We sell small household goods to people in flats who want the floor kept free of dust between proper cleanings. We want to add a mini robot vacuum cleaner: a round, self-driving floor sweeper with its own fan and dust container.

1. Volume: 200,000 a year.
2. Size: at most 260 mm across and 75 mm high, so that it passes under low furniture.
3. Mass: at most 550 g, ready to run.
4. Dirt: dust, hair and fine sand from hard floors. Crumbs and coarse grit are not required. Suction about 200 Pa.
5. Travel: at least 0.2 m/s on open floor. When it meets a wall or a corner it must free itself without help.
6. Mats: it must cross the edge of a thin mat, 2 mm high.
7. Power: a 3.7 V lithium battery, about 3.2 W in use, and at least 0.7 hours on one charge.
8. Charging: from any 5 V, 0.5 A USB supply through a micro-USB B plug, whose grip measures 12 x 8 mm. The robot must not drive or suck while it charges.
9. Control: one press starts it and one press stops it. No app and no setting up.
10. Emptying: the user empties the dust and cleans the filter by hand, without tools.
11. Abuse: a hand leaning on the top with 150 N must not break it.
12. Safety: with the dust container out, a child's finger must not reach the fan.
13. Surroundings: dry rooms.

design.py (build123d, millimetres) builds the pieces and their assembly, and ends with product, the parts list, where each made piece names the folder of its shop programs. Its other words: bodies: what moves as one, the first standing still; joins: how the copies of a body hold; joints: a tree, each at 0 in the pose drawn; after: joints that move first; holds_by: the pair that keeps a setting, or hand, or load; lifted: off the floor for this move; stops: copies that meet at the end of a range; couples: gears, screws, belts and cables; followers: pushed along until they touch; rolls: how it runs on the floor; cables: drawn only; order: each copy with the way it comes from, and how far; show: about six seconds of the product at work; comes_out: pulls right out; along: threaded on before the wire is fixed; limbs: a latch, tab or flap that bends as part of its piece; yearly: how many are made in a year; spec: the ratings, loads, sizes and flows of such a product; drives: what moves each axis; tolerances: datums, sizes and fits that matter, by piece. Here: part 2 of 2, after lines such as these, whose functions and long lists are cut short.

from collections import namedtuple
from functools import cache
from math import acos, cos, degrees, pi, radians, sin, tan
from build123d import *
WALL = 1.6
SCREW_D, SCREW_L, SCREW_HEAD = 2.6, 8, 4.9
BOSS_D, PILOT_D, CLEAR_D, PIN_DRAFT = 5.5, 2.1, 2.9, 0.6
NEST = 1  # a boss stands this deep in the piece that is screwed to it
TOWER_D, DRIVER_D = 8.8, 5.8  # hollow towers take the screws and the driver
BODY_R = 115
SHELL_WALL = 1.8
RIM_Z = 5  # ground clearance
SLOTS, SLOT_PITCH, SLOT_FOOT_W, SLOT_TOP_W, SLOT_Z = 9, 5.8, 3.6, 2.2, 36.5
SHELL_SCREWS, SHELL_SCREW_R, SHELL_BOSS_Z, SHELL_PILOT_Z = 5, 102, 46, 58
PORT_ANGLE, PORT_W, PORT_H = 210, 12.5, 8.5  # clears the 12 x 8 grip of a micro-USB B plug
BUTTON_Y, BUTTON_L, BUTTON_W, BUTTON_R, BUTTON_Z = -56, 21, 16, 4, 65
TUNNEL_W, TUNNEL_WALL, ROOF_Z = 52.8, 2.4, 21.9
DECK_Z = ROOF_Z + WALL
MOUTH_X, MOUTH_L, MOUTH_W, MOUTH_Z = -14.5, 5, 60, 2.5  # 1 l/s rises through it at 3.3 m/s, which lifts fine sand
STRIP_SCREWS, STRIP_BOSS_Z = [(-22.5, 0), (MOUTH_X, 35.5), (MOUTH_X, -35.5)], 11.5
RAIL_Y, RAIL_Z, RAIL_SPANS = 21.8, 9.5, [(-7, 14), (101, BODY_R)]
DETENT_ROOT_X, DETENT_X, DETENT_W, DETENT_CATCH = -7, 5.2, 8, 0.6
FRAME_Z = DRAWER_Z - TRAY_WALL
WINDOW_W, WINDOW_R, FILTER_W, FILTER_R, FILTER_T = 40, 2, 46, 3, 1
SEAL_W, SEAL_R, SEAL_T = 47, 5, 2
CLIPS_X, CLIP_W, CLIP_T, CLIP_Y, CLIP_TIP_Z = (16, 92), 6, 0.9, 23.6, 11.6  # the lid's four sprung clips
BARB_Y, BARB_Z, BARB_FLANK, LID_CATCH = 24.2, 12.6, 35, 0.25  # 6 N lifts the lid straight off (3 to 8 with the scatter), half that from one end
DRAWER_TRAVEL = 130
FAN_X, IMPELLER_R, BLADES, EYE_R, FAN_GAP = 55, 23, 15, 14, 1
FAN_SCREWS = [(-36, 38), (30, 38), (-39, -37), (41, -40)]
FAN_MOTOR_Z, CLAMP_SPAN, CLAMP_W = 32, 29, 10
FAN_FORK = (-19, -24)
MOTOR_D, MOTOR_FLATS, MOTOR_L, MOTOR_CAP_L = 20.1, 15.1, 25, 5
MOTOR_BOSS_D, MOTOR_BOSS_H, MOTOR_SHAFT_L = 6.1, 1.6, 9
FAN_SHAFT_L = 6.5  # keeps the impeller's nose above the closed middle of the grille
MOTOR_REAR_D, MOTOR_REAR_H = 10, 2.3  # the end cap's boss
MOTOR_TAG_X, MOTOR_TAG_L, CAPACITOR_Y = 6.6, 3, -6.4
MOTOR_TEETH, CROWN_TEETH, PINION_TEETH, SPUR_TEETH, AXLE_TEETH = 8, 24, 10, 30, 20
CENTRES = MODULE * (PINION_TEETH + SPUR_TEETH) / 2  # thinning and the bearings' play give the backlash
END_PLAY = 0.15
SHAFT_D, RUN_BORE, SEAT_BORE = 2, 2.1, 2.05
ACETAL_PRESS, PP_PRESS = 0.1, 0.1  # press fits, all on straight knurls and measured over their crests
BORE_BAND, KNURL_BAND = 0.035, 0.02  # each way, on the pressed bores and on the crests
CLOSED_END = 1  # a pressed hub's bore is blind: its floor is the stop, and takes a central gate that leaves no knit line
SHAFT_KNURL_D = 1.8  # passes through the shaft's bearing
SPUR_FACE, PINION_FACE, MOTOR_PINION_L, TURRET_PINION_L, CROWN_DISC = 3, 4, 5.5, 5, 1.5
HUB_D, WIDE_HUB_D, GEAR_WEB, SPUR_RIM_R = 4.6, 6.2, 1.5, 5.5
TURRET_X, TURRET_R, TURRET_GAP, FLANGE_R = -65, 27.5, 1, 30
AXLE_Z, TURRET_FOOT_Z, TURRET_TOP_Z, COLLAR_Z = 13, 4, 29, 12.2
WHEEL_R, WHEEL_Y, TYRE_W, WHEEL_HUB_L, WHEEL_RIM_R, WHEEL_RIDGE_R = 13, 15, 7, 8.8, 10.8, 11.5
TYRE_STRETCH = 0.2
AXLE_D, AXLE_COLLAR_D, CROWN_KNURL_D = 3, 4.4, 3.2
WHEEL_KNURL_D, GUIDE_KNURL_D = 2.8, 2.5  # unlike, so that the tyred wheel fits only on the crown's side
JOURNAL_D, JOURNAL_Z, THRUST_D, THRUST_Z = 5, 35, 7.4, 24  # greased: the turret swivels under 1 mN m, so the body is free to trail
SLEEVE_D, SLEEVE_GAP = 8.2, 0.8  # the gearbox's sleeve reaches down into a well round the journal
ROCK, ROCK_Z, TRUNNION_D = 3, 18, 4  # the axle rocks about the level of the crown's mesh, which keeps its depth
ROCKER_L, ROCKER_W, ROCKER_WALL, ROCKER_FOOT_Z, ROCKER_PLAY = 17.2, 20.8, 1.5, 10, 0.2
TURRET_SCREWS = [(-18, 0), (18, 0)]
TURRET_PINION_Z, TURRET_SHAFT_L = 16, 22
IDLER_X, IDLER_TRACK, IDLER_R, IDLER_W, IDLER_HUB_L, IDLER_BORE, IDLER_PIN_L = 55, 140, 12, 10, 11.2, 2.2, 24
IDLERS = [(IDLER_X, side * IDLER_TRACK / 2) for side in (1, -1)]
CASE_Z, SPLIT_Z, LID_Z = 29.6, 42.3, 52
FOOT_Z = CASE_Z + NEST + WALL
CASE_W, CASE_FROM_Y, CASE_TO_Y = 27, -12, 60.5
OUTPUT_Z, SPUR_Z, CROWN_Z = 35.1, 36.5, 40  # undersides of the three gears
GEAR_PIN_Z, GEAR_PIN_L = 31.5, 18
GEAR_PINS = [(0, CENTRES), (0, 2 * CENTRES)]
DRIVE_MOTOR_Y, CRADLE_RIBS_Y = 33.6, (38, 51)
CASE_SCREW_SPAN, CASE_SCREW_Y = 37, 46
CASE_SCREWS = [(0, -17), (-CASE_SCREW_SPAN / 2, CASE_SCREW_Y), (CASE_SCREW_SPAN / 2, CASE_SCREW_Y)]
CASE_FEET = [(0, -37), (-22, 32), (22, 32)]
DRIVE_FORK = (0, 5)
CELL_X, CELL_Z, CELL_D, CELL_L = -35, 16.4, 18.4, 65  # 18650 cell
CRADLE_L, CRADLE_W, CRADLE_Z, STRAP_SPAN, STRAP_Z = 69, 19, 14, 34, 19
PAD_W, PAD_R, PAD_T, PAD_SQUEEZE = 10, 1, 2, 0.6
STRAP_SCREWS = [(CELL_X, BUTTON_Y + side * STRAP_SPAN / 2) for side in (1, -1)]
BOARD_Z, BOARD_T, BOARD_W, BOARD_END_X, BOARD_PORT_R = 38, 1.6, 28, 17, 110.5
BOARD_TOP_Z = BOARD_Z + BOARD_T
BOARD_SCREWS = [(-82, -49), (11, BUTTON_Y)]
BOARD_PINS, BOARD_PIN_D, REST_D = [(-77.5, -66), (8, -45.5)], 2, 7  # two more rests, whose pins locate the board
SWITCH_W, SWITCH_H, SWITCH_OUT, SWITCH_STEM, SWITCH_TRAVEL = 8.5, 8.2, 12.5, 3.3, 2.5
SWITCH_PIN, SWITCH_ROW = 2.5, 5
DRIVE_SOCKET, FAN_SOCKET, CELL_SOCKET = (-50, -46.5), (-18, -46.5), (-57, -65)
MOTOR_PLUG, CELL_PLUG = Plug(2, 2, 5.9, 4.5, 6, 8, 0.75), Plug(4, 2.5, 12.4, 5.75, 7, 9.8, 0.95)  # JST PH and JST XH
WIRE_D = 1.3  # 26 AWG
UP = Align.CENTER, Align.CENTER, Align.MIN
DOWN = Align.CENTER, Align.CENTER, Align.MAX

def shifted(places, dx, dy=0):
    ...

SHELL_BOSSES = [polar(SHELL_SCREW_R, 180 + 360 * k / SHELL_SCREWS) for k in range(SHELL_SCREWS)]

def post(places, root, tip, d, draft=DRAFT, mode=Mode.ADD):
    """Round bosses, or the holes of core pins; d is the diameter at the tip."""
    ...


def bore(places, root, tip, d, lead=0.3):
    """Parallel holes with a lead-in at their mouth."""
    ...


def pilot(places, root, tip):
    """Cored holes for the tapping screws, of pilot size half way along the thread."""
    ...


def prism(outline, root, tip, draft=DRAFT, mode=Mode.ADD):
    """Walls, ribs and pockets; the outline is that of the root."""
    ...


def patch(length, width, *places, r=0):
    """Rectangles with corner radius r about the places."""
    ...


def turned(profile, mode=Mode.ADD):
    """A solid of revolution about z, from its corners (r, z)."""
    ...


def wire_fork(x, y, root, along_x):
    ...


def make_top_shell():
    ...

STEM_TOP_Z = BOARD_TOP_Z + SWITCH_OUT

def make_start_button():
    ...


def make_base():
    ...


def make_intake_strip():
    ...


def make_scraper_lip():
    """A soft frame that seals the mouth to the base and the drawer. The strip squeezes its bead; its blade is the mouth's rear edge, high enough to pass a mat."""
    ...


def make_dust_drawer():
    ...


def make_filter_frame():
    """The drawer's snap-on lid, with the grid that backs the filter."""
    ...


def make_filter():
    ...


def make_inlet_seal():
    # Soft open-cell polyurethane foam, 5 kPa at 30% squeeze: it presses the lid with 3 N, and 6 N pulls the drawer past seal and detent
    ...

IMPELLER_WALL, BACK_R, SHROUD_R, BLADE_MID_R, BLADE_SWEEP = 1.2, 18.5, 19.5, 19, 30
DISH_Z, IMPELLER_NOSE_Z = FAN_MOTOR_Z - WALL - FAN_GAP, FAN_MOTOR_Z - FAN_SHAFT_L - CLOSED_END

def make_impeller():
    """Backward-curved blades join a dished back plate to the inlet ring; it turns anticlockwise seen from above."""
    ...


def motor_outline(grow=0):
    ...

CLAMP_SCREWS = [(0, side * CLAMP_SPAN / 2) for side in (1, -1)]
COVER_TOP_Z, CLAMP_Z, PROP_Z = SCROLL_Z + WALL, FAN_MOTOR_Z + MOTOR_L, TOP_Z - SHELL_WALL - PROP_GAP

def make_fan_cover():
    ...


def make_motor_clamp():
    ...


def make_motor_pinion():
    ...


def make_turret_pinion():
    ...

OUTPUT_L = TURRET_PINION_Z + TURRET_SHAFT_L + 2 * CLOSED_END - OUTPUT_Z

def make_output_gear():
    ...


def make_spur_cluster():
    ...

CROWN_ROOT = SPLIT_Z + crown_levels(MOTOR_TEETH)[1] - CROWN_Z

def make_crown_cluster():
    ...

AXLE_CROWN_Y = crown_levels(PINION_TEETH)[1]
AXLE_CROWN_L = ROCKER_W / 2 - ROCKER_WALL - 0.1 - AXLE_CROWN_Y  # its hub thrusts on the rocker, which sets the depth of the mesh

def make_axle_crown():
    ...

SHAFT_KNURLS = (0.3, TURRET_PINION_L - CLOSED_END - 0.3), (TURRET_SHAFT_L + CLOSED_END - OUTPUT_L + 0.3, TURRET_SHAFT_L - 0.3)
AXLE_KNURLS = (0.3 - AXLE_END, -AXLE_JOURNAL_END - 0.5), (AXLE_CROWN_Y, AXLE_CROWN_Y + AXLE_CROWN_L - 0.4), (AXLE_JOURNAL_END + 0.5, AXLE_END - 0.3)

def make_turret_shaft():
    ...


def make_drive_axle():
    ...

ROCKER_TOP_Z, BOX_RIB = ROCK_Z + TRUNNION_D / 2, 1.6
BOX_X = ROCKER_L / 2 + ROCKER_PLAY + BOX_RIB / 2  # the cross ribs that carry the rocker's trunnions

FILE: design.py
def bearing_notch(z, d, mouth_z):
    """Across a bearing that is open below: a half bore at z, with flanks that flare to its mouth."""
    flare = (z - mouth_z) * tan(radians(2))
    with BuildSketch() as notch:
        with BuildLine():
            ThreePointArc((-d / 2, z), (0, z + d / 2), (d / 2, z))
            Polyline((d / 2, z), (d / 2 + flare, mouth_z + 0.4), (d / 2 + flare + 0.4, mouth_z), (-d / 2 - flare - 0.4, mouth_z), (-d / 2 - flare, mouth_z + 0.4), (-d / 2, z))
        make_face()
    return notch.sketch


@cache
def make_axle_rocker():
    """A frame that carries the axle and rocks on two trunnions, so that both wheels keep half the load on a warped base or an uneven floor."""
    outside = patch(ROCKER_L, ROCKER_W, r=ROCKER_WALL + 0.5)
    inside = patch(ROCKER_L - 2 * ROCKER_WALL, ROCKER_W - 2 * ROCKER_WALL, r=0.5)
    with BuildPart() as rocker:
        prism(outside, ROCK_Z, ROCKER_FOOT_Z, PIN_DRAFT)
        prism(outside, ROCK_Z, ROCKER_TOP_Z, 0)
        with Locations((0, 0, ROCK_Z)):
            Cylinder(TRUNNION_D / 2 - 0.05, 2 * BOX_X + BOX_RIB + 0.4, rotation=(0, 90, 0))
        prism(offset(inside, 0.07, mode=Mode.PRIVATE), ROCKER_FOOT_Z, ROCKER_TOP_Z, PIN_DRAFT, Mode.SUBTRACT)
        extrude(Plane.XZ * bearing_notch(AXLE_Z, AXLE_D + 0.1, ROCKER_FOOT_Z), ROCKER_W, both=True, mode=Mode.SUBTRACT)
    return rocker.part


def turret_ribs(root, clear_z):
    """Two ribs part the wheel wells from the gears, and two more close a box round the rocker. Over and under it they end at clear_z."""
    spread = 2 * abs(AXLE_Z - root) * tan(radians(PIN_DRAFT))
    with BuildSketch() as ribs:
        with GridLocations(0, ROCKER_W - 1.2, 1, 2):
            Rectangle(2 * TURRET_R, 1.2 + spread)
        with GridLocations(2 * BOX_X, 0, 2, 1):
            Rectangle(BOX_RIB + spread, ROCKER_W - 1.2)
        Circle(TURRET_R - WALL / 2, mode=Mode.INTERSECT)
    with BuildPart() as box:
        prism(ribs.sketch, root, AXLE_Z, PIN_DRAFT)
        prism(patch(2 * BOX_X - BOX_RIB, 2 * ROCKER_W), AXLE_Z, clear_z, PIN_DRAFT, Mode.SUBTRACT)
    add(box.part)


TURRET_ROOF_Z, TURRET_HUB_Z = TURRET_TOP_Z - WALL, TURRET_PINION_Z + TURRET_PINION_L + 0.3
WELL_R, WELL_Z = SLEEVE_D / 2 + SLEEVE_GAP, THRUST_Z - 0.5
ROCK_GAP = ROCKER_W / 2 * sin(radians(ROCK))


@cache
def make_turret_body():
    with BuildPart() as body:
        turned([(TURRET_R - WALL, AXLE_Z), (FLANGE_R, AXLE_Z), (FLANGE_R, AXLE_Z + WALL), (TURRET_R, AXLE_Z + WALL),
                (TURRET_R - 0.25, TURRET_TOP_Z - 1), (TURRET_R - 1.25, TURRET_TOP_Z), (WELL_R + 0.1, TURRET_TOP_Z), (WELL_R, WELL_Z),
                (THRUST_D / 2 + 0.1, WELL_Z), (THRUST_D / 2, THRUST_Z), (JOURNAL_D / 2 + 0.1, THRUST_Z),
                (JOURNAL_D / 2, JOURNAL_Z - 0.4), (JOURNAL_D / 2 - 0.4, JOURNAL_Z), (0, JOURNAL_Z), (0, TURRET_HUB_Z), (2.4, TURRET_HUB_Z), (2.5, WELL_Z - 1.5),
                (WELL_R + 1, WELL_Z - 1.5), (WELL_R + 1.5, WELL_Z - 1), (WELL_R + 1.6, TURRET_ROOF_Z),
                (TURRET_R - WALL - 0.75, TURRET_ROOF_Z), (TURRET_R - WALL - 0.25, TURRET_ROOF_Z - 0.5)])
        turret_ribs(TURRET_ROOF_Z, ROCKER_TOP_Z + ROCK_GAP)  # the ribs are the rocker's stops
        extrude(Plane.YZ * bearing_notch(ROCK_Z, TRUNNION_D, AXLE_Z), BOX_X + BOX_RIB, both=True, mode=Mode.SUBTRACT)
        post(TURRET_SCREWS, TURRET_ROOF_Z, AXLE_Z - NEST, BOSS_D)
        pilot(TURRET_SCREWS, AXLE_Z - NEST, TURRET_ROOF_Z)
        bore([(0, 0)], TURRET_HUB_Z, JOURNAL_Z, RUN_BORE)
    return body.part


CAP_SEAT_Z = AXLE_Z - NEST - WALL


def wheel_windows():
    return patch(2 * WHEEL_R - 1, TYRE_W + 2.6, (0, WHEEL_Y + 0.4), (0, -WHEEL_Y - 0.4), r=2)


@cache
def make_turret_cap():
    floor = TURRET_FOOT_Z + WALL
    with BuildPart() as cap:
        turned([(0, TURRET_FOOT_Z), (TURRET_R - 1.2, TURRET_FOOT_Z), (TURRET_R - 0.15, TURRET_FOOT_Z + 1), (TURRET_R, AXLE_Z), (TURRET_R - WALL, AXLE_Z),
                (TURRET_R - WALL - 0.15, floor + 0.5), (TURRET_R - WALL - 0.65, floor), (0, floor)])
        turret_ribs(floor, ROCKER_FOOT_Z - ROCK_GAP - 0.4)
        prism(patch(BOX_RIB - 0.2, TRUNNION_D - 0.4, (BOX_X, 0), (-BOX_X, 0)), AXLE_Z, ROCK_Z - TRUNNION_D / 2 - 0.1)  # tongues keep the trunnions in their bearings
        prism(patch(6, 1.4), floor, AXLE_Z - AXLE_D / 2 - ROCKER_PLAY)  # and this rib the axle
        post(TURRET_SCREWS, floor, AXLE_Z, TOWER_D)
        post(TURRET_SCREWS, TURRET_FOOT_Z, CAP_SEAT_Z, DRIVER_D, mode=Mode.SUBTRACT)
        bore(TURRET_SCREWS, AXLE_Z, AXLE_Z - NEST, BOSS_D + 0.2)
        bore(TURRET_SCREWS, AXLE_Z - NEST, CAP_SEAT_Z, CLEAR_D, 0)
        prism(wheel_windows(), TURRET_FOOT_Z, floor, 0, Mode.SUBTRACT)
    return cap.part


def both_ways(half):
    """A profile that is symmetric about z = 0, from the corners of its upper half."""
    return half + [(r, -z) for r, z in reversed(half) if z]


@cache
def make_wheel():
    with BuildPart() as wheel:
        turned(both_ways([(0, WHEEL_HUB_L / 2), (2.8, WHEEL_HUB_L / 2), (2.9, 0.7), (WHEEL_RIM_R - 1.4, 0.7), (WHEEL_RIM_R - 1.3, TYRE_W / 2), (WHEEL_RIM_R - 0.05, TYRE_W / 2),
                          (WHEEL_RIM_R, 0.8), (WHEEL_RIDGE_R, 0.6)]))  # the ridge keeps the tyre on
        bore([(0, 0)], -WHEEL_HUB_L / 2, WHEEL_HUB_L / 2 - CLOSED_END, WHEEL_KNURL_D - PP_PRESS)
    return wheel.part


@cache
def make_tyre():
    seat, groove = WHEEL_RIM_R - TYRE_STRETCH, WHEEL_RIDGE_R - TYRE_STRETCH  # free size; stretching it on makes up for what the load squashes
    with BuildPart() as tyre:
        with BuildSketch(Plane.XZ):
            with BuildLine():
                ThreePointArc((WHEEL_R - 0.6, -TYRE_W / 2), (WHEEL_R, 0), (WHEEL_R - 0.6, TYRE_W / 2))
                Polyline(both_ways([(WHEEL_R - 0.6, TYRE_W / 2), (seat, TYRE_W / 2), (seat, 0.85), (groove, 0.6)]))
            make_face()
        revolve()
    return tyre.part


def roller(r, width, hub_l, crown):
    """A bare wheel: a crowned rim, a central web and a hub."""
    with BuildSketch(Plane.XZ) as section:
        with BuildLine():
            ThreePointArc((r - crown, -width / 2), (r, 0), (r - crown, width / 2))
            Polyline(both_ways([(r - crown, width / 2), (r - crown - 1.1, width / 2), (r - crown - 1.2, 0.8), (2.7, 0.8), (2.55, hub_l / 2), (0, hub_l / 2)]))
        make_face()
    revolve(section.sketch, Axis.Z)


@cache
def make_guide_wheel():
    """Fast on the axle, it holds the turret's heading; having no tyre, it is the first to skid when the body is blocked."""
    with BuildPart() as wheel:
        roller(WHEEL_R, TYRE_W, WHEEL_HUB_L, 0.6)
        bore([(0, 0)], WHEEL_HUB_L / 2, CLOSED_END - WHEEL_HUB_L / 2, GUIDE_KNURL_D - PP_PRESS)
    return wheel.part


@cache
def make_idler():
    with BuildPart() as idler:
        roller(IDLER_R, IDLER_W, IDLER_HUB_L, 0.9)
        bore([(0, 0)], IDLER_HUB_L / 2, -IDLER_HUB_L / 2, IDLER_BORE)
    return idler.part


# Gearbox
CASE_FLOOR_Z, LID_ROOF_Z = CASE_Z + WALL, LID_Z - WALL


def case_outline(grow=0):
    return patch(CASE_W + 2 * grow, CASE_TO_Y - CASE_FROM_Y + 2 * grow, (0, (CASE_FROM_Y + CASE_TO_Y) / 2), r=3 + grow)


def tag_opening():
    """In the gearbox's rear wall, round the motor's rear bearing and its tags."""
    with BuildPart() as opening:
        with BuildSketch(Plane((0, DRIVE_MOTOR_Y + MOTOR_L - 1, SPLIT_Z), (1, 0, 0), (0, 1, 0))):
            Ellipse(MOTOR_TAG_X + 2, MOTOR_REAR_D / 2 + 0.5)
        extrude(amount=MOTOR_TAG_L + 1)
        prism(patch(CASE_W, 10, (0, CASE_TO_Y - 4)), SPLIT_Z - 6, SPLIT_Z + 6, 4, Mode.INTERSECT)
    return opening.part


def motor_room():
    """The drive motor, the seat of its boss and the opening for its tags."""
    with BuildPart() as room:
        front = Plane.XZ.offset(-DRIVE_MOTOR_Y).shift_origin((0, DRIVE_MOTOR_Y, SPLIT_Z))
        extrude(front * motor_outline(), -MOTOR_L)
        with BuildSketch(front):
            Circle(MOTOR_BOSS_D / 2 + 0.05)
        extrude(amount=3)
        add(tag_opening())
    return room.part


def motor_cradle(root):
    width = CASE_W - 2.2
    prism(patch(width, WALL + 0.2, (0, DRIVE_MOTOR_Y - (WALL + 0.2) / 2)), root, SPLIT_Z, 0.6)
    prism(patch(width, 1.4, *[(0, y) for y in CRADLE_RIBS_Y]), root, SPLIT_Z, 0.6)
    add(motor_room(), mode=Mode.SUBTRACT)


def lugs(places, width):
    """Arms from the gearbox out to the places."""
    with BuildSketch() as arms:
        for x, y in places:
            SlotCenterPoint((0.7 * x, y) if x else (0, (y + CASE_FROM_Y + 4) / 2), (x, y), width)
    return arms.sketch


@cache
def make_gearbox_case():
    with BuildPart() as case:
        prism(case_outline(), CASE_Z, SPLIT_Z)
        post([(0, 0)], CASE_Z, CASE_FLOOR_Z, 2 * TURRET_R - 3, 0)  # clear of the turret's roof, which it backs under an overload
        prism(lugs(CASE_SCREWS, 10), CASE_Z, CASE_FLOOR_Z, 0)
        prism(lugs(CASE_FEET, 10), CASE_Z, FOOT_Z, 0)
        prism(patch(1.3, 21, (0, CASE_FROM_Y - 9.5)), CASE_FLOOR_Z, FOOT_Z + 6)  # stiffens the long foot
        prism(patch(CASE_FEET[2][0] - CASE_FEET[1][0], 1.3, *[(0, CASE_FEET[1][1] + side * 4.1) for side in (1, -1)]), FOOT_Z - 1, FOOT_Z + 5)  # and these the side feet
        prism(patch(CASE_SCREW_SPAN, 1.3, (0, CASE_SCREW_Y)), CASE_FLOOR_Z, CASE_FLOOR_Z + 4)
        prism(case_outline(-WALL), SPLIT_Z, CASE_FLOOR_Z, mode=Mode.SUBTRACT)
        motor_cradle(CASE_FLOOR_Z)
        post([(0, 0)], CASE_FLOOR_Z, JOURNAL_Z - 0.2, SLEEVE_D)
        post([(0, 0)], CASE_Z, THRUST_Z, SLEEVE_D)
        post([(0, 0)], THRUST_Z, JOURNAL_Z, JOURNAL_D + 0.1, PIN_DRAFT, Mode.SUBTRACT)
        post([(0, 0)], THRUST_Z, THRUST_Z + 0.35, JOURNAL_D + 0.2, 45, Mode.SUBTRACT)
        for pin, gear_z in zip(GEAR_PINS, (SPUR_Z, CROWN_Z)):
            post([pin], CASE_FLOOR_Z, gear_z - 0.1, HUB_D)
            bore([pin], gear_z - 0.1, GEAR_PIN_Z, SEAT_BORE)  # the lid keeps the pin in
        post(CASE_SCREWS, CASE_FLOOR_Z, SPLIT_Z + NEST, BOSS_D)
        pilot(CASE_SCREWS, SPLIT_Z + NEST, CASE_FLOOR_Z + 1)
        bore(CASE_FEET, CASE_Z, CASE_Z + NEST, BOSS_D + 0.3)
        bore(CASE_FEET, FOOT_Z, CASE_Z + NEST, CLEAR_D + 0.2, 0)
    return case.part


LID_EAR_Z = SPLIT_Z + NEST + WALL


@cache
def make_gearbox_lid():
    gear_tops = SPUR_Z + PINION_FACE + SPUR_FACE, CROWN_Z + CROWN_ROOT + CROWN_DISC
    with BuildPart() as lid:
        prism(case_outline(-0.2), SPLIT_Z, LID_Z)
        fillet(lid.edges().group_by(Axis.Z)[-1], 1.5)
        prism(lugs(CASE_SCREWS, TOWER_D), SPLIT_Z, LID_EAR_Z, 0)
        prism(case_outline(-WALL - 0.1), SPLIT_Z, LID_ROOF_Z, mode=Mode.SUBTRACT)
        motor_cradle(LID_ROOF_Z)
        for pin, top in zip(GEAR_PINS, gear_tops):
            post([pin], LID_ROOF_Z, top + END_PLAY, HUB_D)
            bore([pin], top + END_PLAY, LID_ROOF_Z, RUN_BORE, 0.7)  # the wide mouth clears the stub of the gear's sprue
        bore(CASE_SCREWS, SPLIT_Z, SPLIT_Z + NEST, BOSS_D + 0.2)
        bore(CASE_SCREWS, LID_EAR_Z, SPLIT_Z + NEST, CLEAR_D, 0)
        wire_fork(*DRIVE_FORK, LID_Z, False)
    return lid.part


# Cell and board
PAD_Z = CELL_Z + CELL_D / 2 - PAD_SQUEEZE
STRAP_W, STRAP_TOP_Z, SADDLE_D = 14, PAD_Z + PAD_T + WALL, CELL_D + 0.6
STRAP_EARS, STRAP_EAR_Z = [(0, side * STRAP_SPAN / 2) for side in (1, -1)], STRAP_Z + NEST + WALL


@cache
def make_cell_strap():
    with BuildPart() as strap:
        prism(patch(STRAP_W, CELL_D + 5, r=2), STRAP_Z, STRAP_TOP_Z)
        fillet(strap.edges().group_by(Axis.Z)[-1], 1.2)
        with BuildSketch(Plane.XY.offset(STRAP_Z)):
            SlotCenterToCenter(STRAP_SPAN, TOWER_D, rotation=90)
        extrude(amount=NEST + WALL)
        prism(patch(STRAP_W - 2 * WALL, CELL_D + 5 - 2 * WALL, r=0.6), STRAP_Z, STRAP_TOP_Z - WALL, mode=Mode.SUBTRACT)
        with Locations((0, 0, CELL_Z)):
            Cylinder(SADDLE_D / 2, CELL_L, rotation=(0, 90, 0), mode=Mode.SUBTRACT)
        bore(STRAP_EARS, STRAP_Z, STRAP_Z + NEST, BOSS_D + 0.3)
        bore(STRAP_EARS, STRAP_EAR_Z, STRAP_Z + NEST, CLEAR_D + 0.2, 0)
    return strap.part


@cache
def make_cell_pad():
    """Takes up the cell's tolerance under the strap."""
    with BuildPart() as pad:
        extrude(patch(PAD_W, PAD_W, r=PAD_R), PAD_T)
    return pad.part


def board_corners():
    """A strip under the button; one end is cut square to the charging window."""
    ys = BUTTON_Y + BOARD_W / 2, BUTTON_Y - BOARD_W / 2
    port = [((BOARD_PORT_R - y * sin(radians(PORT_ANGLE))) / cos(radians(PORT_ANGLE)), y) for y in ys]
    return [*port, (BOARD_END_X, ys[1]), (BOARD_END_X, ys[0])]


def plug_pins(kind):
    return [kind.pitch * (k - (kind.ways - 1) / 2) for k in range(kind.ways)]


SOCKETS = {"drive": (DRIVE_SOCKET, MOTOR_PLUG), "fan": (FAN_SOCKET, MOTOR_PLUG), "cell": (CELL_SOCKET, CELL_PLUG)}
SWITCH_HOLE_D, BOARD_HOLE_D = 0.9, 3.2
PIN_HOLE_D, PIN_SLOT_L = BOARD_PIN_D + 0.2, BOARD_PIN_D + 1.2  # one pin locates the board, the other clocks it in a slot


@cache
def make_circuit_board():
    with BuildPart() as board:
        with BuildSketch():
            Polygon(*board_corners(), align=None)
            with Locations(*BOARD_SCREWS):
                Circle(BOARD_HOLE_D / 2, mode=Mode.SUBTRACT)
            with Locations((0, BUTTON_Y)), GridLocations(SWITCH_PIN, SWITCH_ROW, 3, 2):
                Circle(SWITCH_HOLE_D / 2, mode=Mode.SUBTRACT)
            with Locations(BOARD_PINS[0]):
                SlotOverall(PIN_SLOT_L, PIN_HOLE_D, mode=Mode.SUBTRACT)
            with Locations(BOARD_PINS[1]):
                Circle(PIN_HOLE_D / 2, mode=Mode.SUBTRACT)
            for (x, y), kind in SOCKETS.values():
                with Locations(*[(x + pin, y) for pin in plug_pins(kind)]):
                    Circle(kind.hole_d / 2, mode=Mode.SUBTRACT)
        extrude(amount=BOARD_T, dir=(0, 0, 1))
    return board.part


# Bought parts
@cache
def make_motor():
    with BuildPart() as motor:
        extrude(motor_outline(), MOTOR_CAP_L - MOTOR_L)
        fillet(motor.faces().sort_by(Axis.Z)[-1].edges(), 0.9)
        prism(motor_outline(-0.5), -MOTOR_L, MOTOR_CAP_L - MOTOR_L, 0)
        Cylinder(MOTOR_BOSS_D / 2, MOTOR_BOSS_H, align=UP)
        Cylinder(SHAFT_D / 2 + 0.02, 2 * MOTOR_BOSS_H + 2, mode=Mode.SUBTRACT)
        with Locations((0, 0, -MOTOR_L)):
            Cylinder(MOTOR_REAR_D / 2, MOTOR_REAR_H, align=DOWN)
            with GridLocations(2 * MOTOR_TAG_X, 0, 2, 1):
                Box(0.4, 2, MOTOR_TAG_L, align=DOWN)
    return motor.part


@cache
def make_motor_shaft(length):
    with BuildPart() as shaft:
        post([(0, 0)], -MOTOR_BOSS_H - 0.9, length, SHAFT_D, 0)
        chamfer(shaft.edges().group_by(Axis.Z)[-1], 0.2)
    return shaft.part


@cache
def make_motor_capacitor():
    """It lies beside the motor's rear boss, with its leads on the ends of the tags."""
    lead_z = -MOTOR_L - MOTOR_TAG_L - 0.25
    with BuildPart() as capacitor:
        with BuildLine(Plane.XY.offset(lead_z)) as leads:
            FilletPolyline((-MOTOR_TAG_X, 1), (-MOTOR_TAG_X, CAPACITOR_Y), (MOTOR_TAG_X, CAPACITOR_Y), (MOTOR_TAG_X, 1), radius=1)
        with BuildSketch(Plane((-MOTOR_TAG_X, 1, lead_z), z_dir=(0, 1, 0))):
            Circle(0.25)
        sweep(path=leads.wire())
        with Locations((0, CAPACITOR_Y, lead_z)):
            Cylinder(0.9, 4, rotation=(0, 90, 0))
    return capacitor.part


CELL_TAB_X, CELL_TAB_H = CELL_L / 2 + 0.3, 11


@cache
def make_cell():
    with BuildPart() as cell:
        Cylinder(CELL_D / 2, CELL_L, rotation=(0, 90, 0))
        chamfer(cell.edges().filter_by(GeomType.CIRCLE), 0.5)
        with GridLocations(CELL_L + 0.3, 0, 2, 1):
            Box(0.3, 4, CELL_TAB_H, align=UP)  # solder tabs
    return cell.part


@cache
def make_switch_body():
    with BuildPart() as body:
        Box(SWITCH_W, SWITCH_W, SWITCH_H, align=UP)
        chamfer(body.faces().sort_by(Axis.Z)[-1].edges(), 0.3)
        with Locations((0, 0, SWITCH_H)):
            Box(SWITCH_STEM + 0.2, SWITCH_STEM + 0.2, 3, mode=Mode.SUBTRACT)
        with Locations((0, 0, SWITCH_H - 0.7)):
            Box(SWITCH_STEM + 1.2, SWITCH_STEM + 1.2, SWITCH_TRAVEL + 1.1, align=DOWN, mode=Mode.SUBTRACT)
        with GridLocations(SWITCH_PIN, SWITCH_ROW, 3, 2):
            Box(0.6, 0.3, 3.5, align=DOWN)
    return body.part


@cache
def make_switch_stem():
    with BuildPart() as stem:
        with Locations((0, 0, SWITCH_H - 1.75)):
            Box(SWITCH_STEM + 1, SWITCH_STEM + 1, 1, align=UP)
            Box(SWITCH_STEM, SWITCH_STEM, SWITCH_OUT - SWITCH_H + 1.75, align=UP)
        chamfer(stem.faces().sort_by(Axis.Z)[-1].edges(), 0.3)
    return stem.part


@cache
def make_socket(kind):
    with BuildPart() as socket:
        prism(patch(kind.length, kind.width, (0, -0.55)), 0, kind.socket_h, 0)
        prism(patch(kind.length - 1, kind.width - 1, (0, -0.55)), 1.5, kind.socket_h, 0, Mode.SUBTRACT)
        prism(patch(1.2, 1, (0, kind.width / 2 - 0.85)), 2.5, kind.socket_h, 0, Mode.SUBTRACT)  # keyway
        prism(patch(0.5, 0.5, *[(x, 0) for x in plug_pins(kind)]), -3.4, 0, 0)
    return socket.part


@cache
def make_plug(kind):
    with BuildPart() as plug:
        prism(patch(kind.length - 0.96, kind.width - 0.96, (0, -0.55)), 1.5, kind.height, 0)
        prism(patch(kind.length - 0.1, kind.width - 0.1, (0, -0.55)), kind.height - 1.4, kind.height, 0)
        prism(patch(1, 0.5, (0, kind.width / 2 - 0.85)), 3, kind.height - 1.4, 0)  # key
    return plug.part


@cache
def make_pin(length):
    with BuildPart() as pin:
        Cylinder(SHAFT_D / 2, length, align=UP)
        chamfer(pin.edges().filter_by(GeomType.CIRCLE), 0.2)
    return pin.part


@cache
def make_screw():
    with BuildPart() as screw:
        turned([(0, -SCREW_L), (0.25, -SCREW_L), (SCREW_D / 2, 2.1 - SCREW_L), (SCREW_D / 2, 0), (SCREW_HEAD / 2, 0), (SCREW_HEAD / 2, 1.25), (1.65, 2.15), (0, 2.15)])
        with Locations((0, 0, 2.15)):
            Box(2.6, 0.6, 1.2, align=DOWN, mode=Mode.SUBTRACT)
            Box(0.6, 2.6, 1.2, align=DOWN, mode=Mode.SUBTRACT)
    return screw.part


# Places
DRIVE, FAN = Pos(TURRET_X, 0), Pos(FAN_X, 0)
AXLE = DRIVE * Pos(0, 0, AXLE_Z) * Rot(-90, 0, 0)
DRIVE_MOTOR = DRIVE * Pos(0, DRIVE_MOTOR_Y, SPLIT_Z) * Rot(90, 0, 0)
FAN_MOTOR = FAN * Pos(0, 0, FAN_MOTOR_Z) * Rot(180, 0, 0)
SWITCH = Pos(0, BUTTON_Y, BOARD_TOP_Z)
PINION_TURN = 180 / PINION_TEETH  # half a tooth


def screws(places, z, from_below=False):
    return [Location((x, y, z), (180 * from_below, 0, 0)) * make_screw() for x, y in places]


if __name__ == "__main__":
    assembly = Compound(children=[
        Location() * make_base(),  # Base-1
        Location() * make_top_shell(),  # Top shell-1
        Location() * make_start_button(),  # Start button-1
        Location() * make_dust_drawer(),  # Dust drawer-1
        Location() * make_filter_frame(),  # Filter frame-1
        FAN * Pos(0, 0, FRAME_Z - FILTER_T) * make_filter(),  # Filter-1
        FAN * Pos(0, 0, ROOF_Z - SEAL_T) * make_inlet_seal(),  # Inlet seal-1
        Location() * make_intake_strip(),  # Intake strip-1
        Location() * make_scraper_lip(),  # Scraper lip-1
        FAN * make_impeller(),  # Impeller-1
        FAN * make_fan_cover(),  # Fan cover-1
        FAN * Pos(0, 0, CLAMP_Z) * make_motor_clamp(),  # Motor clamp-1
        DRIVE_MOTOR * make_motor(),  # Motor-1
        FAN_MOTOR * make_motor(),  # Fan motor-1
        DRIVE_MOTOR * make_motor_shaft(MOTOR_SHAFT_L),  # Motor shaft-1
        FAN_MOTOR * make_motor_shaft(FAN_SHAFT_L),  # Fan motor shaft-1
        *[place * make_motor_capacitor() for place in (DRIVE_MOTOR, FAN_MOTOR)],  # Motor capacitor
        DRIVE * make_gearbox_case(),  # Gearbox case-1
        DRIVE * make_gearbox_lid(),  # Gearbox lid-1
        DRIVE_MOTOR * Pos(0, 0, MOTOR_SHAFT_L + CLOSED_END - MOTOR_PINION_L) * Rot(0, 0, 180 / MOTOR_TEETH) * make_motor_pinion(),  # Motor pinion-1
        DRIVE * Pos(*GEAR_PINS[1], CROWN_Z) * Rot(0, 0, -90) * make_crown_cluster(),  # Crown cluster-1
        DRIVE * Pos(*GEAR_PINS[0], SPUR_Z) * Rot(0, 0, PINION_TURN - 90) * make_spur_cluster(),  # Spur cluster-1
        DRIVE * Pos(0, 0, OUTPUT_Z) * Rot(0, 0, 90) * make_output_gear(),  # Output gear-1
        *[DRIVE * Pos(x, y, GEAR_PIN_Z) * make_pin(GEAR_PIN_L) for x, y in GEAR_PINS],  # Gear pin
        DRIVE * Pos(0, 0, TURRET_PINION_Z + CLOSED_END) * make_turret_shaft(),  # Turret shaft-1
        DRIVE * Pos(0, 0, TURRET_PINION_Z) * Rot(0, 0, 90 + PINION_TURN) * make_turret_pinion(),  # Turret pinion-1
        DRIVE * make_turret_body(),  # Turret body-1
        DRIVE * make_turret_cap(),  # Turret cap-1
        DRIVE * make_axle_rocker(),  # Axle rocker-1
        AXLE * make_drive_axle(),  # Drive axle-1
        AXLE * Pos(0, 0, AXLE_CROWN_Y) * make_axle_crown(),  # Axle crown-1
        AXLE * Pos(0, 0, WHEEL_Y) * make_wheel(),  # Wheel-1
        AXLE * Pos(0, 0, WHEEL_Y) * make_tyre(),  # Tyre-1
        AXLE * Pos(0, 0, -WHEEL_Y) * make_guide_wheel(),  # Guide wheel-1
        *[Pos(x, y, IDLER_R) * Rot(-90, 0, 0) * make_idler() for x, y in IDLERS],  # Idler
        *[Pos(x, y - IDLER_PIN_L / 2, IDLER_R) * Rot(-90, 0, 0) * make_pin(IDLER_PIN_L) for x, y in IDLERS],  # Idler pin
        Pos(CELL_X, BUTTON_Y, CELL_Z) * make_cell(),  # Battery cell-1
        Pos(CELL_X, BUTTON_Y) * make_cell_strap(),  # Cell strap-1
        Pos(CELL_X, BUTTON_Y, PAD_Z) * make_cell_pad(),  # Cell pad-1
        Pos(0, 0, BOARD_Z) * make_circuit_board(),  # Circuit board-1
        SWITCH * make_switch_body(),  # Switch body-1
        SWITCH * make_switch_stem(),  # Switch stem-1
        *[Pos(*place, BOARD_TOP_Z) * make_socket(MOTOR_PLUG) for place in (DRIVE_SOCKET, FAN_SOCKET)],  # Motor socket
        *[Pos(*place, BOARD_TOP_Z) * make_plug(MOTOR_PLUG) for place in (DRIVE_SOCKET, FAN_SOCKET)],  # Motor plug
        Pos(*CELL_SOCKET, BOARD_TOP_Z) * make_socket(CELL_PLUG),  # Cell socket-1
        Pos(*CELL_SOCKET, BOARD_TOP_Z) * make_plug(CELL_PLUG),  # Cell plug-1
        *screws(shifted(TURRET_SCREWS, TURRET_X), CAP_SEAT_Z, True),  # Turret screw
        *screws(shifted(CASE_SCREWS, TURRET_X), LID_EAR_Z),  # Gearbox screw
        *screws(shifted(CASE_FEET, TURRET_X), FOOT_Z),  # Drive screw
        *screws(STRIP_SCREWS, STRIP_BOSS_Z + WALL),  # Strip screw
        *screws(shifted(CLAMP_SCREWS, FAN_X), CLAMP_Z + WALL),  # Clamp screw
        *screws(shifted(FAN_SCREWS, FAN_X), COVER_TOP_Z),  # Fan screw
        *screws(STRAP_SCREWS, STRAP_EAR_Z),  # Strap screw
        *screws(BOARD_SCREWS, BOARD_TOP_Z),  # Board screw
        *screws(SHELL_BOSSES, SHELL_BOSS_Z - WALL, True),  # Shell screw
    ])

GREY, NATURAL = "#8c8b8e plastic", "#ece8da plastic"
MOTOR = f"small brushed DC motor 130, 3.7 V, 13000 rpm, with knurled shaft {MOTOR_SHAFT_L} mm long"
SHORT_MOTOR = f"small brushed DC motor 130, 3.7 V, 13000 rpm, with knurled shaft {FAN_SHAFT_L} mm long"
PUSH_SWITCH = "PCB momentary push switch 8.5 x 8.5, non-locking"
SCREW_USES = "Turret", "Gearbox", "Drive", "Strip", "Clamp", "Fan", "Strap", "Board", "Shell"
ABOVE, BELOW, LEFT, RIGHT = [0, 0, 1], [0, 0, -1], [0, -1, 0], [0, 1, 0]


def made(name, material, finish, **more):
    return {name: {"folder": name.lower().replace(" ", "_"), "material": material, "finish": finish, **more}}


def copies(name, count):
    return [f"{name}-{k + 1}" for k in range(count)]


def put(names, way, travel):
    return {"put": [names] if isinstance(names, str) else names, "from": way, "travel": travel}


def hinge(name, on, at, axis):
    return {"name": name, "type": "hinge", "on": on, "moves": name, "at": at, "axis": axis}


def banded(band, *seats):
    """Round seats about a piece's axis, each (diameter, height), held within band of their size."""
    return {"features": [{"at": [d / 2, 0, z], "size": [-band, band]} for d, z in seats]}


def lead(colour, start, way, route, socket, pin):
    """A wire from a solder tag, along its route, down into one way of a plug."""
    (x, y), kind = SOCKETS[socket]
    points = [start, *route, (x + plug_pins(kind)[pin], y - 0.5, BOARD_TOP_Z + kind.height)]
    headings = [way, *[(Vector(b) - Vector(a)).normalized() for a, b in zip(points, points[2:])], BELOW]
    return {"d": WIRE_D, "finish": f"{colour} plastic", "through": [["frame", list(p), [round(v, 2) for v in h]] for p, h in zip(points, headings)]}

def drive_lead(side):
    x, tag_y, fork_y = TURRET_X + side * WIRE_D / 2, DRIVE_MOTOR_Y + MOTOR_L + MOTOR_TAG_L, DRIVE_FORK[1]
    route = [(TURRET_X + side * 5, tag_y + 6, SPLIT_Z + 6), (TURRET_X + side * 3, tag_y - 1, LID_Z + 2), (x, fork_y + 12, LID_Z + 1.5), (x, fork_y, LID_Z + 1.5),
             (x, fork_y - 12, LID_Z + 2), (DRIVE_SOCKET[0] - 2 + side, DRIVE_SOCKET[1] + 7, LID_Z + 3)]
    return lead("blue", (TURRET_X + side * MOTOR_TAG_X, tag_y, SPLIT_Z), RIGHT, route, "drive", side > 0)


def fan_lead(colour, side):
    fork_x, y, z = FAN_X + FAN_FORK[0], FAN_FORK[1] - side * WIRE_D / 2, COVER_TOP_Z + 2
    route = [(FAN_X + side * 7.5, -11, CLAMP_Z + 2), (FAN_X + side * 5, y + 3, z + 7), (fork_x + 8, y, z + 0.5), (fork_x, y, z), (fork_x - 10, y, z + 1),
             (FAN_SOCKET[0] + 8 + side, FAN_SOCKET[1] + 6, LID_Z + 3)]
    return lead(colour, (FAN_X + side * MOTOR_TAG_X, -1, CLAMP_Z + 2.4), LEFT, route, "fan", side > 0)


def cell_lead(colour, x, z, reach, pin):
    """From the cell, under the board and up round its edge, which it clears by reach."""
    edge_y, plug_x, aside = BUTTON_Y - BOARD_W / 2, CELL_SOCKET[0], pin - (CELL_PLUG.ways - 1) / 2
    route = [((3 * x + plug_x) / 4, edge_y + 4, BOARD_Z - 6), ((x + 3 * plug_x) / 4 + 2 * aside, edge_y - reach, BOARD_Z - 1),
             (plug_x + 3 * aside, edge_y - 8, BOARD_TOP_Z + CELL_PLUG.height), (plug_x + 2.5 * aside, edge_y - 1.5, LID_Z + 3.5)]
    return lead(colour, (x, BUTTON_Y, z), [0, -0.6, 0.8], route, "cell", pin)


CLIPS = {f"{end} {hand} clip": (x, side) for end, x in zip(("front", "rear"), CLIPS_X) for hand, side in (("right", 1), ("left", -1))}


def clip_limb(name, x, side):
    ys = sorted(side * y for y in (CLIP_Y - CLIP_T - 0.3, BARB_Y + 0.3))
    return {"name": name, "of": "Filter frame-1", "box": [[x - CLIP_W / 2 - 0.5, ys[0], CLIP_TIP_Z - 0.5], [x + CLIP_W / 2 + 0.5, ys[1], FRAME_Z - 0.1]],
            "at": [x, side * (CLIP_Y - CLIP_T / 2), FRAME_Z - 0.1], "axis": [-side, 0, 0], "range": [0, 3.5]}


product = {
    "name": "Mini robot vacuum cleaner",
    "yearly": 200000,
    "pieces": {
        **made("Top shell", "ABS", "#2c2c2e plastic"),
        **made("Start button", "ABS", "#1c1c1e plastic"),
        **made("Base", "ABS", GREY),
        **made("Dust drawer", "PP", GREY),
        **made("Filter frame", "PP", GREY),
        **made("Filter", "felt", "white felt"),
        **made("Inlet seal", "foam", "black foam"),
        **made("Intake strip", "ABS", GREY),
        **made("Scraper lip", "TPE", "black rubber"),
        **made("Impeller", "PP", "#d9dee6 plastic"),
        **made("Fan cover", "ABS", GREY),
        **made("Motor clamp", "ABS", GREY),
        **made("Gearbox case", "ABS", GREY),
        **made("Gearbox lid", "ABS", GREY),
        **made("Motor pinion", "acetal (POM)", NATURAL),
        **made("Crown cluster", "acetal (POM)", NATURAL),
        **made("Spur cluster", "PA6", NATURAL),
        **made("Output gear", "acetal (POM)", NATURAL),
        **made("Turret pinion", "acetal (POM)", NATURAL),
        **made("Axle crown", "acetal (POM)", NATURAL),
        **made("Turret shaft", "cold-heading steel C10C", "nickel steel"),
        **made("Drive axle", "cold-heading steel C10C", "nickel steel"),
        **made("Turret body", "acetal (POM)", GREY),
        **made("Turret cap", "ABS", GREY),
        **made("Axle rocker", "PA6", NATURAL),
        **made("Wheel", "PP", NATURAL),
        **made("Guide wheel", "PP", NATURAL),
        **made("Tyre", "rubber NR", "black rubber"),
        **made("Idler", "PP", NATURAL),
        **made("Cell strap", "ABS", GREY),
        **made("Cell pad", "foam", "black foam"),
        **made("Circuit board", "FR4", "#d6c23c plastic"),
        "Motor": {"bought": MOTOR, "material": "steel", "finish": "zinc steel", "grams": 16.6},
        "Motor shaft": {"bought": MOTOR, "material": "steel", "finish": "steel", "grams": 0.27},
        "Fan motor": {"bought": SHORT_MOTOR, "material": "steel", "finish": "zinc steel", "grams": 16.6},
        "Fan motor shaft": {"bought": SHORT_MOTOR, "material": "steel", "finish": "steel", "grams": 0.21},
        "Motor capacitor": {"bought": "ceramic suppression capacitor 100 nF 50 V, axial", "material": "ceramic", "finish": "#d8a03a plastic", "grams": 0.1},
        "Battery cell": {"bought": "lithium-ion battery 18650, 3.7 V 1.2 Ah, with solder tabs and 10k NTC thermistor on two leads of its own",
                         "material": "steel", "finish": "#8d63b0 plastic", "grams": 40},
        "Switch body": {"bought": PUSH_SWITCH, "material": "pa66", "finish": "black plastic", "grams": 0.97},
        "Switch stem": {"bought": PUSH_SWITCH, "material": "pom", "finish": "white plastic", "grams": 0.13},
        "Motor socket": {"bought": "JST PH board socket B2B-PH-K, 2 ways, 2 A", "material": "pa66", "finish": "white plastic", "grams": 0.12},
        "Motor plug": {"bought": "JST PH plug PHR-2 with crimp contacts, 2 A", "material": "pa66", "finish": "white plastic", "grams": 0.12},
        "Cell socket": {"bought": "JST XH board socket B4B-XH-A, 4 ways, 3 A", "material": "pa66", "finish": "white plastic", "grams": 0.4},
        "Cell plug": {"bought": "JST XH plug XHP-4 with crimp contacts, 3 A", "material": "pa66", "finish": "white plastic", "grams": 0.4},
        "Gear pin": {"bought": f"ISO2338 {SHAFT_D}x{GEAR_PIN_L}"},
        "Idler pin": {"bought": f"hardened steel parallel pin {SHAFT_D} x {IDLER_PIN_L}, at least 550 HV", "material": "steel", "finish": "steel", "grams": 0.59},
        **{f"{use} screw": {"bought": f"TAPPING {SCREW_D}x{SCREW_L}"} for use in SCREW_USES},
    },
    "bodies": {
        "frame": ["Base-1"],
        "turret": ["Turret body-1", "Turret cap-1", *copies("Turret screw", 2)],
        "rocker": ["Axle rocker-1"],
        "drive axle": ["Drive axle-1", "Axle crown-1", "Wheel-1", "Tyre-1", "Guide wheel-1"],
        "turret shaft": ["Turret shaft-1", "Turret pinion-1", "Output gear-1"],
        "spur cluster": ["Spur cluster-1"],
        "crown cluster": ["Crown cluster-1"],
        "drive rotor": ["Motor shaft-1", "Motor pinion-1"],
        "fan": ["Fan motor shaft-1", "Impeller-1"],
        "right idler": ["Idler-1"],
        "left idler": ["Idler-2"],
        "button": ["Start button-1", "Switch stem-1"],
        "drawer": ["Dust drawer-1"],
        "filter lid": ["Filter frame-1", "Filter-1"],
    },
    "joins": [
        ["Motor pinion-1", "Motor shaft-1", "press"], ["Impeller-1", "Fan motor shaft-1", "press"],
        ["Turret pinion-1", "Turret shaft-1", "press"], ["Output gear-1", "Turret shaft-1", "press"],
        ["Axle crown-1", "Drive axle-1", "press"], ["Wheel-1", "Drive axle-1", "press"], ["Guide wheel-1", "Drive axle-1", "press"],
        ["Tyre-1", "Wheel-1", "snap"],
        *[[f"Idler pin-{k}", "Base-1", "snap"] for k in (1, 2)],
        ["Motor capacitor-1", "Motor-1", "solder"], ["Motor capacitor-2", "Fan motor-1", "solder"],
        *[[part, "Circuit board-1", "solder"] for part in ("Switch body-1", "Cell socket-1", *copies("Motor socket", 2))],
        *[[f"Motor plug-{k}", f"Motor socket-{k}", "press"] for k in (1, 2)], ["Cell plug-1", "Cell socket-1", "press"],  # their own friction locks
        ["Start button-1", "Switch stem-1", "press"],  # a light push fit: the button's flange keeps it in
        ["Filter-1", "Filter frame-1", "weld"],  # ultrasonic, polypropylene on both sides
        ["Inlet seal-1", "Base-1", "glue"], ["Cell pad-1", "Cell strap-1", "glue"],
    ],
    "tolerances": {  # the hubs on knurls stay tight over the whole of both bands
        "Motor pinion": banded(BORE_BAND, (SHAFT_D - ACETAL_PRESS, MOTOR_PINION_L / 2)),
        "Output gear": banded(BORE_BAND, (SHAFT_KNURL_D - ACETAL_PRESS, OUTPUT_L / 2)),
        "Turret pinion": banded(BORE_BAND, (SHAFT_KNURL_D - ACETAL_PRESS, TURRET_PINION_L / 2)),
        "Axle crown": banded(BORE_BAND, (CROWN_KNURL_D - ACETAL_PRESS, AXLE_CROWN_L / 2)),
        "Wheel": banded(BORE_BAND, (WHEEL_KNURL_D - PP_PRESS, 0)),
        "Guide wheel": banded(BORE_BAND, (GUIDE_KNURL_D - PP_PRESS, 0)),
        "Impeller": banded(BORE_BAND, (SHAFT_D - PP_PRESS, DISH_Z - 2 * IMPELLER_WALL)),
        "Turret shaft": banded(KNURL_BAND, *[(SHAFT_KNURL_D, sum(ends) / 2) for ends in SHAFT_KNURLS]),
        "Drive axle": banded(KNURL_BAND, *[(d, sum(ends) / 2) for d, ends in zip((GUIDE_KNURL_D, CROWN_KNURL_D, WHEEL_KNURL_D), AXLE_KNURLS)]),
    },
    "joints": [
        hinge("turret shaft", "frame", [TURRET_X, 0, CASE_Z], ABOVE),
        hinge("turret", "turret shaft", [TURRET_X, 0, CASE_Z], ABOVE),  # it bears on the gearbox's sleeve, and its angle is counted from the shaft
        {**hinge("rocker", "turret", [TURRET_X, 0, ROCK_Z], [1, 0, 0]), "range": [-ROCK, ROCK], "holds_by": "load", "lifted": True},  # the floor sets it
        hinge("drive axle", "rocker", [TURRET_X, 0, AXLE_Z], LEFT),
        hinge("spur cluster", "frame", [TURRET_X, CENTRES, SPUR_Z + PINION_FACE], ABOVE),
        hinge("crown cluster", "frame", [TURRET_X, 2 * CENTRES, CROWN_Z + PINION_FACE], ABOVE),
        hinge("drive rotor", "frame", [TURRET_X, DRIVE_MOTOR_Y, SPLIT_Z], LEFT),
        hinge("fan", "frame", [FAN_X, 0, FAN_MOTOR_Z], ABOVE),
        hinge("right idler", "frame", [*IDLERS[0], IDLER_R], LEFT),
        hinge("left idler", "frame", [*IDLERS[1], IDLER_R], LEFT),
        {"name": "button", "type": "slide", "on": "frame", "moves": "button", "at": [0, BUTTON_Y, STEM_TOP_Z], "axis": BELOW, "range": [0, SWITCH_TRAVEL],
         "holds_by": ["Switch stem-1", "Switch body-1"]},
        {"name": "drawer", "type": "slide", "on": "frame", "moves": "drawer", "at": [FAN_X, 0, RAIL_Z], "axis": [1, 0, 0], "range": [0, DRAWER_TRAVEL], "comes_out": True,
         "holds_by": ["Inlet seal-1", "Filter frame-1"]},  # and by the detent
        {"name": "filter lid", "type": "slide", "on": "drawer", "moves": "filter lid", "at": [FAN_X, 0, FRAME_Z], "axis": ABOVE, "range": [0, 20],
         "comes_out": True, "holds_by": ["Filter frame-1", "Dust drawer-1"], "after": {"drawer": DRAWER_TRAVEL}},
    ],
    "stops": [{"joint": "rocker", "at": end, "between": ["Axle rocker-1", "Turret body-1"]} for end in (-ROCK, ROCK)],
    "limbs": [{"name": "detent", "of": "Base-1", "box": [[DETENT_ROOT_X, -DETENT_W / 2 - 0.5, FRAME_Z], [DETENT_X + 4, DETENT_W / 2 + 0.5, DECK_Z + 0.5]],
               "at": [DETENT_ROOT_X, 0, ROOF_Z + WALL / 2], "axis": LEFT, "range": [0, 4]},
              *[clip_limb(name, *place) for name, place in CLIPS.items()]],
    "followers": [{"joint": "detent", "between": ["detent", "Filter frame-1"], "toward": -1},
                  *[{"joint": name, "between": [name, "Dust drawer-1"], "toward": -1} for name in CLIPS]],
    # Steering. Pinion, crown and turret form a differential, and both wheels are fast on the axle, each under 1.05 N.
    # On open floor the two wheels hold the turret's heading: rolling asks 0.12 N of the bare guide wheel, which grips to 0.3 N.
    # The greased turret turns freely under the body, which falls in behind it like a trailer, nose first within about 0.3 m.
    # When the body is blocked the guide wheel skids, at 0.45 N of thrust, and the tyre rolls round the turret's axis and swings it
    # until the way is free: 5 mN m on dusty tile and 15 on clean, against 2 to 3 of friction.
    "couples": [
        {"follows": "turret", "drive": "drive axle", "ratio": -AXLE_TEETH / PINION_TEETH, "between": ["Turret pinion-1", "Axle crown-1"]},
        {"follows": "spur cluster", "drive": "turret shaft", "ratio": -SPUR_TEETH / PINION_TEETH, "between": ["Spur cluster-1", "Output gear-1"]},
        {"follows": "crown cluster", "drive": "spur cluster", "ratio": -SPUR_TEETH / PINION_TEETH, "between": ["Crown cluster-1", "Spur cluster-1"]},
        {"follows": "drive rotor", "drive": "crown cluster", "ratio": CROWN_TEETH / MOTOR_TEETH, "between": ["Motor pinion-1", "Crown cluster-1"]},
    ],
    "rolls": {"along": [-1, 0, 0], "driven_by": "drive axle",
              "wheels": [["drive axle", "Tyre-1"], ["drive axle", "Guide wheel-1"], ["right idler", "Idler-1"], ["left idler", "Idler-2"]]},
    "drives": [
        {"joint": "turret shaft", "by": ["Motor-1", "Motor shaft-1"], "rated": 0.008, "peak": 0.019, "speed": 1980},  # through it, axle and turret
        {"joint": "fan", "by": ["Fan motor-1", "Fan motor shaft-1"], "rated": 0.0007, "peak": 0.0028, "speed": 51000},
    ],
    # Rails
    #   VBUS  5 V, 0.5 A: micro-USB socket J1 to the charger U1, which gives the cell 4.2 V and lights the lamp D2;
    #         while it is live, the inverter U3 holds the gate of Q3 down, so the motors stay off, and the flip-flop U4 is reset to off
    #   VBAT  3.7 V, 0.8 A running and 2.3 A at the start: the cell on the red and black leads to BT1 (3 A plug), guarded by U2, Q1 and Q2
    #         the detector U5 resets U4 once VBAT has stayed below 3.5 V for 1 s, which stops both motors
    #   VM    VBAT behind the resettable fuse F1, 1.5 A, against a short circuit
    # Loads and inputs, all on 26 AWG wire, the motors on 2 A plugs; no wire crosses a joint
    #   Drive motor  0.25 A running: switched by Q3, blue pair from J3; R9 limits a stall to 0.7 A, which is 1 W in the motor
    #   Fan motor    0.55 A running, 1.6 A stalled: switched by Q3, green and yellow pair from J4; its own fuse F2 holds 0.75 A and trips by 1.5 A
    #   Thermistor   on the cell: white pair to BT1, read by U1; it returns to the board's ground, so it draws nothing once U2 has cut off
    #   Start button momentary switch SW1 on the board, debounced: each press toggles U4, which wakes in off and passes the output of U3
    #                to the gate of Q3, so a second press cuts both motors
    "cables": [
        cell_lead("red", CELL_X - CELL_TAB_X, CELL_Z + CELL_TAB_H, 6, 0),
        cell_lead("black", CELL_X + CELL_TAB_X, CELL_Z + CELL_TAB_H, 8, 1),
        cell_lead("white", CELL_X + 16, CELL_Z + CELL_D / 2, 5, 2),
        cell_lead("white", CELL_X + 12, CELL_Z + CELL_D / 2, 3, 3),
        drive_lead(-1), drive_lead(1), fan_lead("green", -1), fan_lead("yellow", 1),
    ],
    "order": [
        {"group": "axle", "steps": [
            {"put": ["Drive axle-1"]}, put("Axle crown-1", RIGHT, 20),
            {"group": "tyred wheel", "steps": [{"put": ["Wheel-1"]}, put("Tyre-1", RIGHT, 10)]}, put("@tyred wheel", RIGHT, 12), put("Guide wheel-1", LEFT, 12)]},
        {"group": "pinion shaft", "steps": [{"put": ["Turret shaft-1"]}, put("Turret pinion-1", BELOW, 8)]},
        {"group": "drive motor", "steps": [{"put": ["Motor-1", "Motor shaft-1"]}, put("Motor pinion-1", LEFT, 8), put("Motor capacitor-1", RIGHT, 5)]},
        {"group": "drive unit", "steps": [
            {"put": ["Turret body-1"]}, put("@pinion shaft", BELOW, 30), put("Gearbox case-1", ABOVE, 18),
            put("Output gear-1", ABOVE, 12),  # pressed while the turret is open below, with an anvil under the pinion
            put("Axle rocker-1", BELOW, 12), put("@axle", BELOW, 20), put("Turret cap-1", BELOW, 18), put(copies("Turret screw", 2), BELOW, 18),
            put(copies("Gear pin", 2), ABOVE, 14), put("@drive motor", ABOVE, 15),
            put("Spur cluster-1", ABOVE, 16), put("Crown cluster-1", ABOVE, 12), put("Gearbox lid-1", ABOVE, 12), put(copies("Gearbox screw", 3), ABOVE, 20)]},
        {"group": "fan unit", "steps": [
            {"put": ["Fan cover-1"]}, put(["Fan motor-1", "Fan motor shaft-1"], ABOVE, 38), put("Motor clamp-1", ABOVE, 6), put(copies("Clamp screw", 2), ABOVE, 12),
            put("Motor capacitor-2", ABOVE, 5), put("Impeller-1", BELOW, 16)]},
        {"group": "board", "steps": [
            {"put": ["Circuit board-1"]}, put(["Switch body-1", "Switch stem-1"], ABOVE, 6), put(["Cell socket-1", *copies("Motor socket", 2)], ABOVE, 6)]},
        *[{"group": f"idler {k}", "steps": [{"put": [f"Idler-{k}"]}, put(f"Idler pin-{k}", RIGHT, IDLER_PIN_L)]} for k in (1, 2)],
        {"group": "filter lid", "steps": [{"put": ["Filter frame-1"]}, put("Filter-1", BELOW, 6)]},
        {"group": "drawer", "steps": [{"put": ["Dust drawer-1"]}, put("@filter lid", ABOVE, 12)]},
        {"group": "intake", "steps": [{"put": ["Intake strip-1"]}, put("Scraper lip-1", ABOVE, 14)]},
        {"group": "strap", "steps": [{"put": ["Cell strap-1"]}, put("Cell pad-1", BELOW, 10)]},
        {"put": ["Base-1"]},
        put("@idler 1", BELOW, 22), put("@idler 2", BELOW, 22), put("Inlet seal-1", BELOW, 25),
        put("@intake", BELOW, 10), put(copies("Strip screw", 3), ABOVE, 45),
        put("@drive unit", ABOVE, 50), put(copies("Drive screw", 3), ABOVE, 35),
        put("@fan unit", ABOVE, 30), put(copies("Fan screw", 4), ABOVE, 32),
        put("Battery cell-1", ABOVE, 55), put("@strap", ABOVE, 45), put(copies("Strap screw", 2), ABOVE, 50),
        put("@board", ABOVE, 30), put(copies("Board screw", 2), ABOVE, 30), put(["Cell plug-1", *copies("Motor plug", 2)], ABOVE, 20),
        put("Start button-1", ABOVE, 14), put("Top shell-1", ABOVE, 65), put(copies("Shell screw", SHELL_SCREWS), BELOW, 55),
        put("@drawer", [1, 0, 0], DRAWER_TRAVEL),
    ],
    "show": [
        {"move": {"button": SWITCH_TRAVEL}, "seconds": 0.3},
        {"move": {"button": 0}, "seconds": 0.2},
        {"move": {"drive axle": 720, "turret shaft": 1440, "fan": 2400}, "seconds": 1.3, "steady": True},
        {"move": {"turret shaft": 1800, "fan": 4800}, "seconds": 1.3, "steady": True},
        {"move": {"drive axle": 1260, "turret shaft": 2880, "fan": 6600}, "seconds": 1, "steady": True},
        {"move": {"button": SWITCH_TRAVEL}, "seconds": 0.15},  # a second press stops it
        {"move": {"button": 0}, "seconds": 0.2},
        {"move": {"drawer": 100}, "seconds": 1},
        {"move": {"drawer": 0}, "seconds": 0.8},
    ],
    "spec": {"size": [230, 230, 65], "grams": 425, "volts": 3.7, "watts": 3.2, "run_hours": 0.7,
             "flows": [{"of": "air", "bar": 0.002, "in": [MOUTH_X, 0, RIM_Z], "out": [BODY_R - SHELL_WALL, 0, (DECK_Z + SLOT_Z) / 2]}]},
}
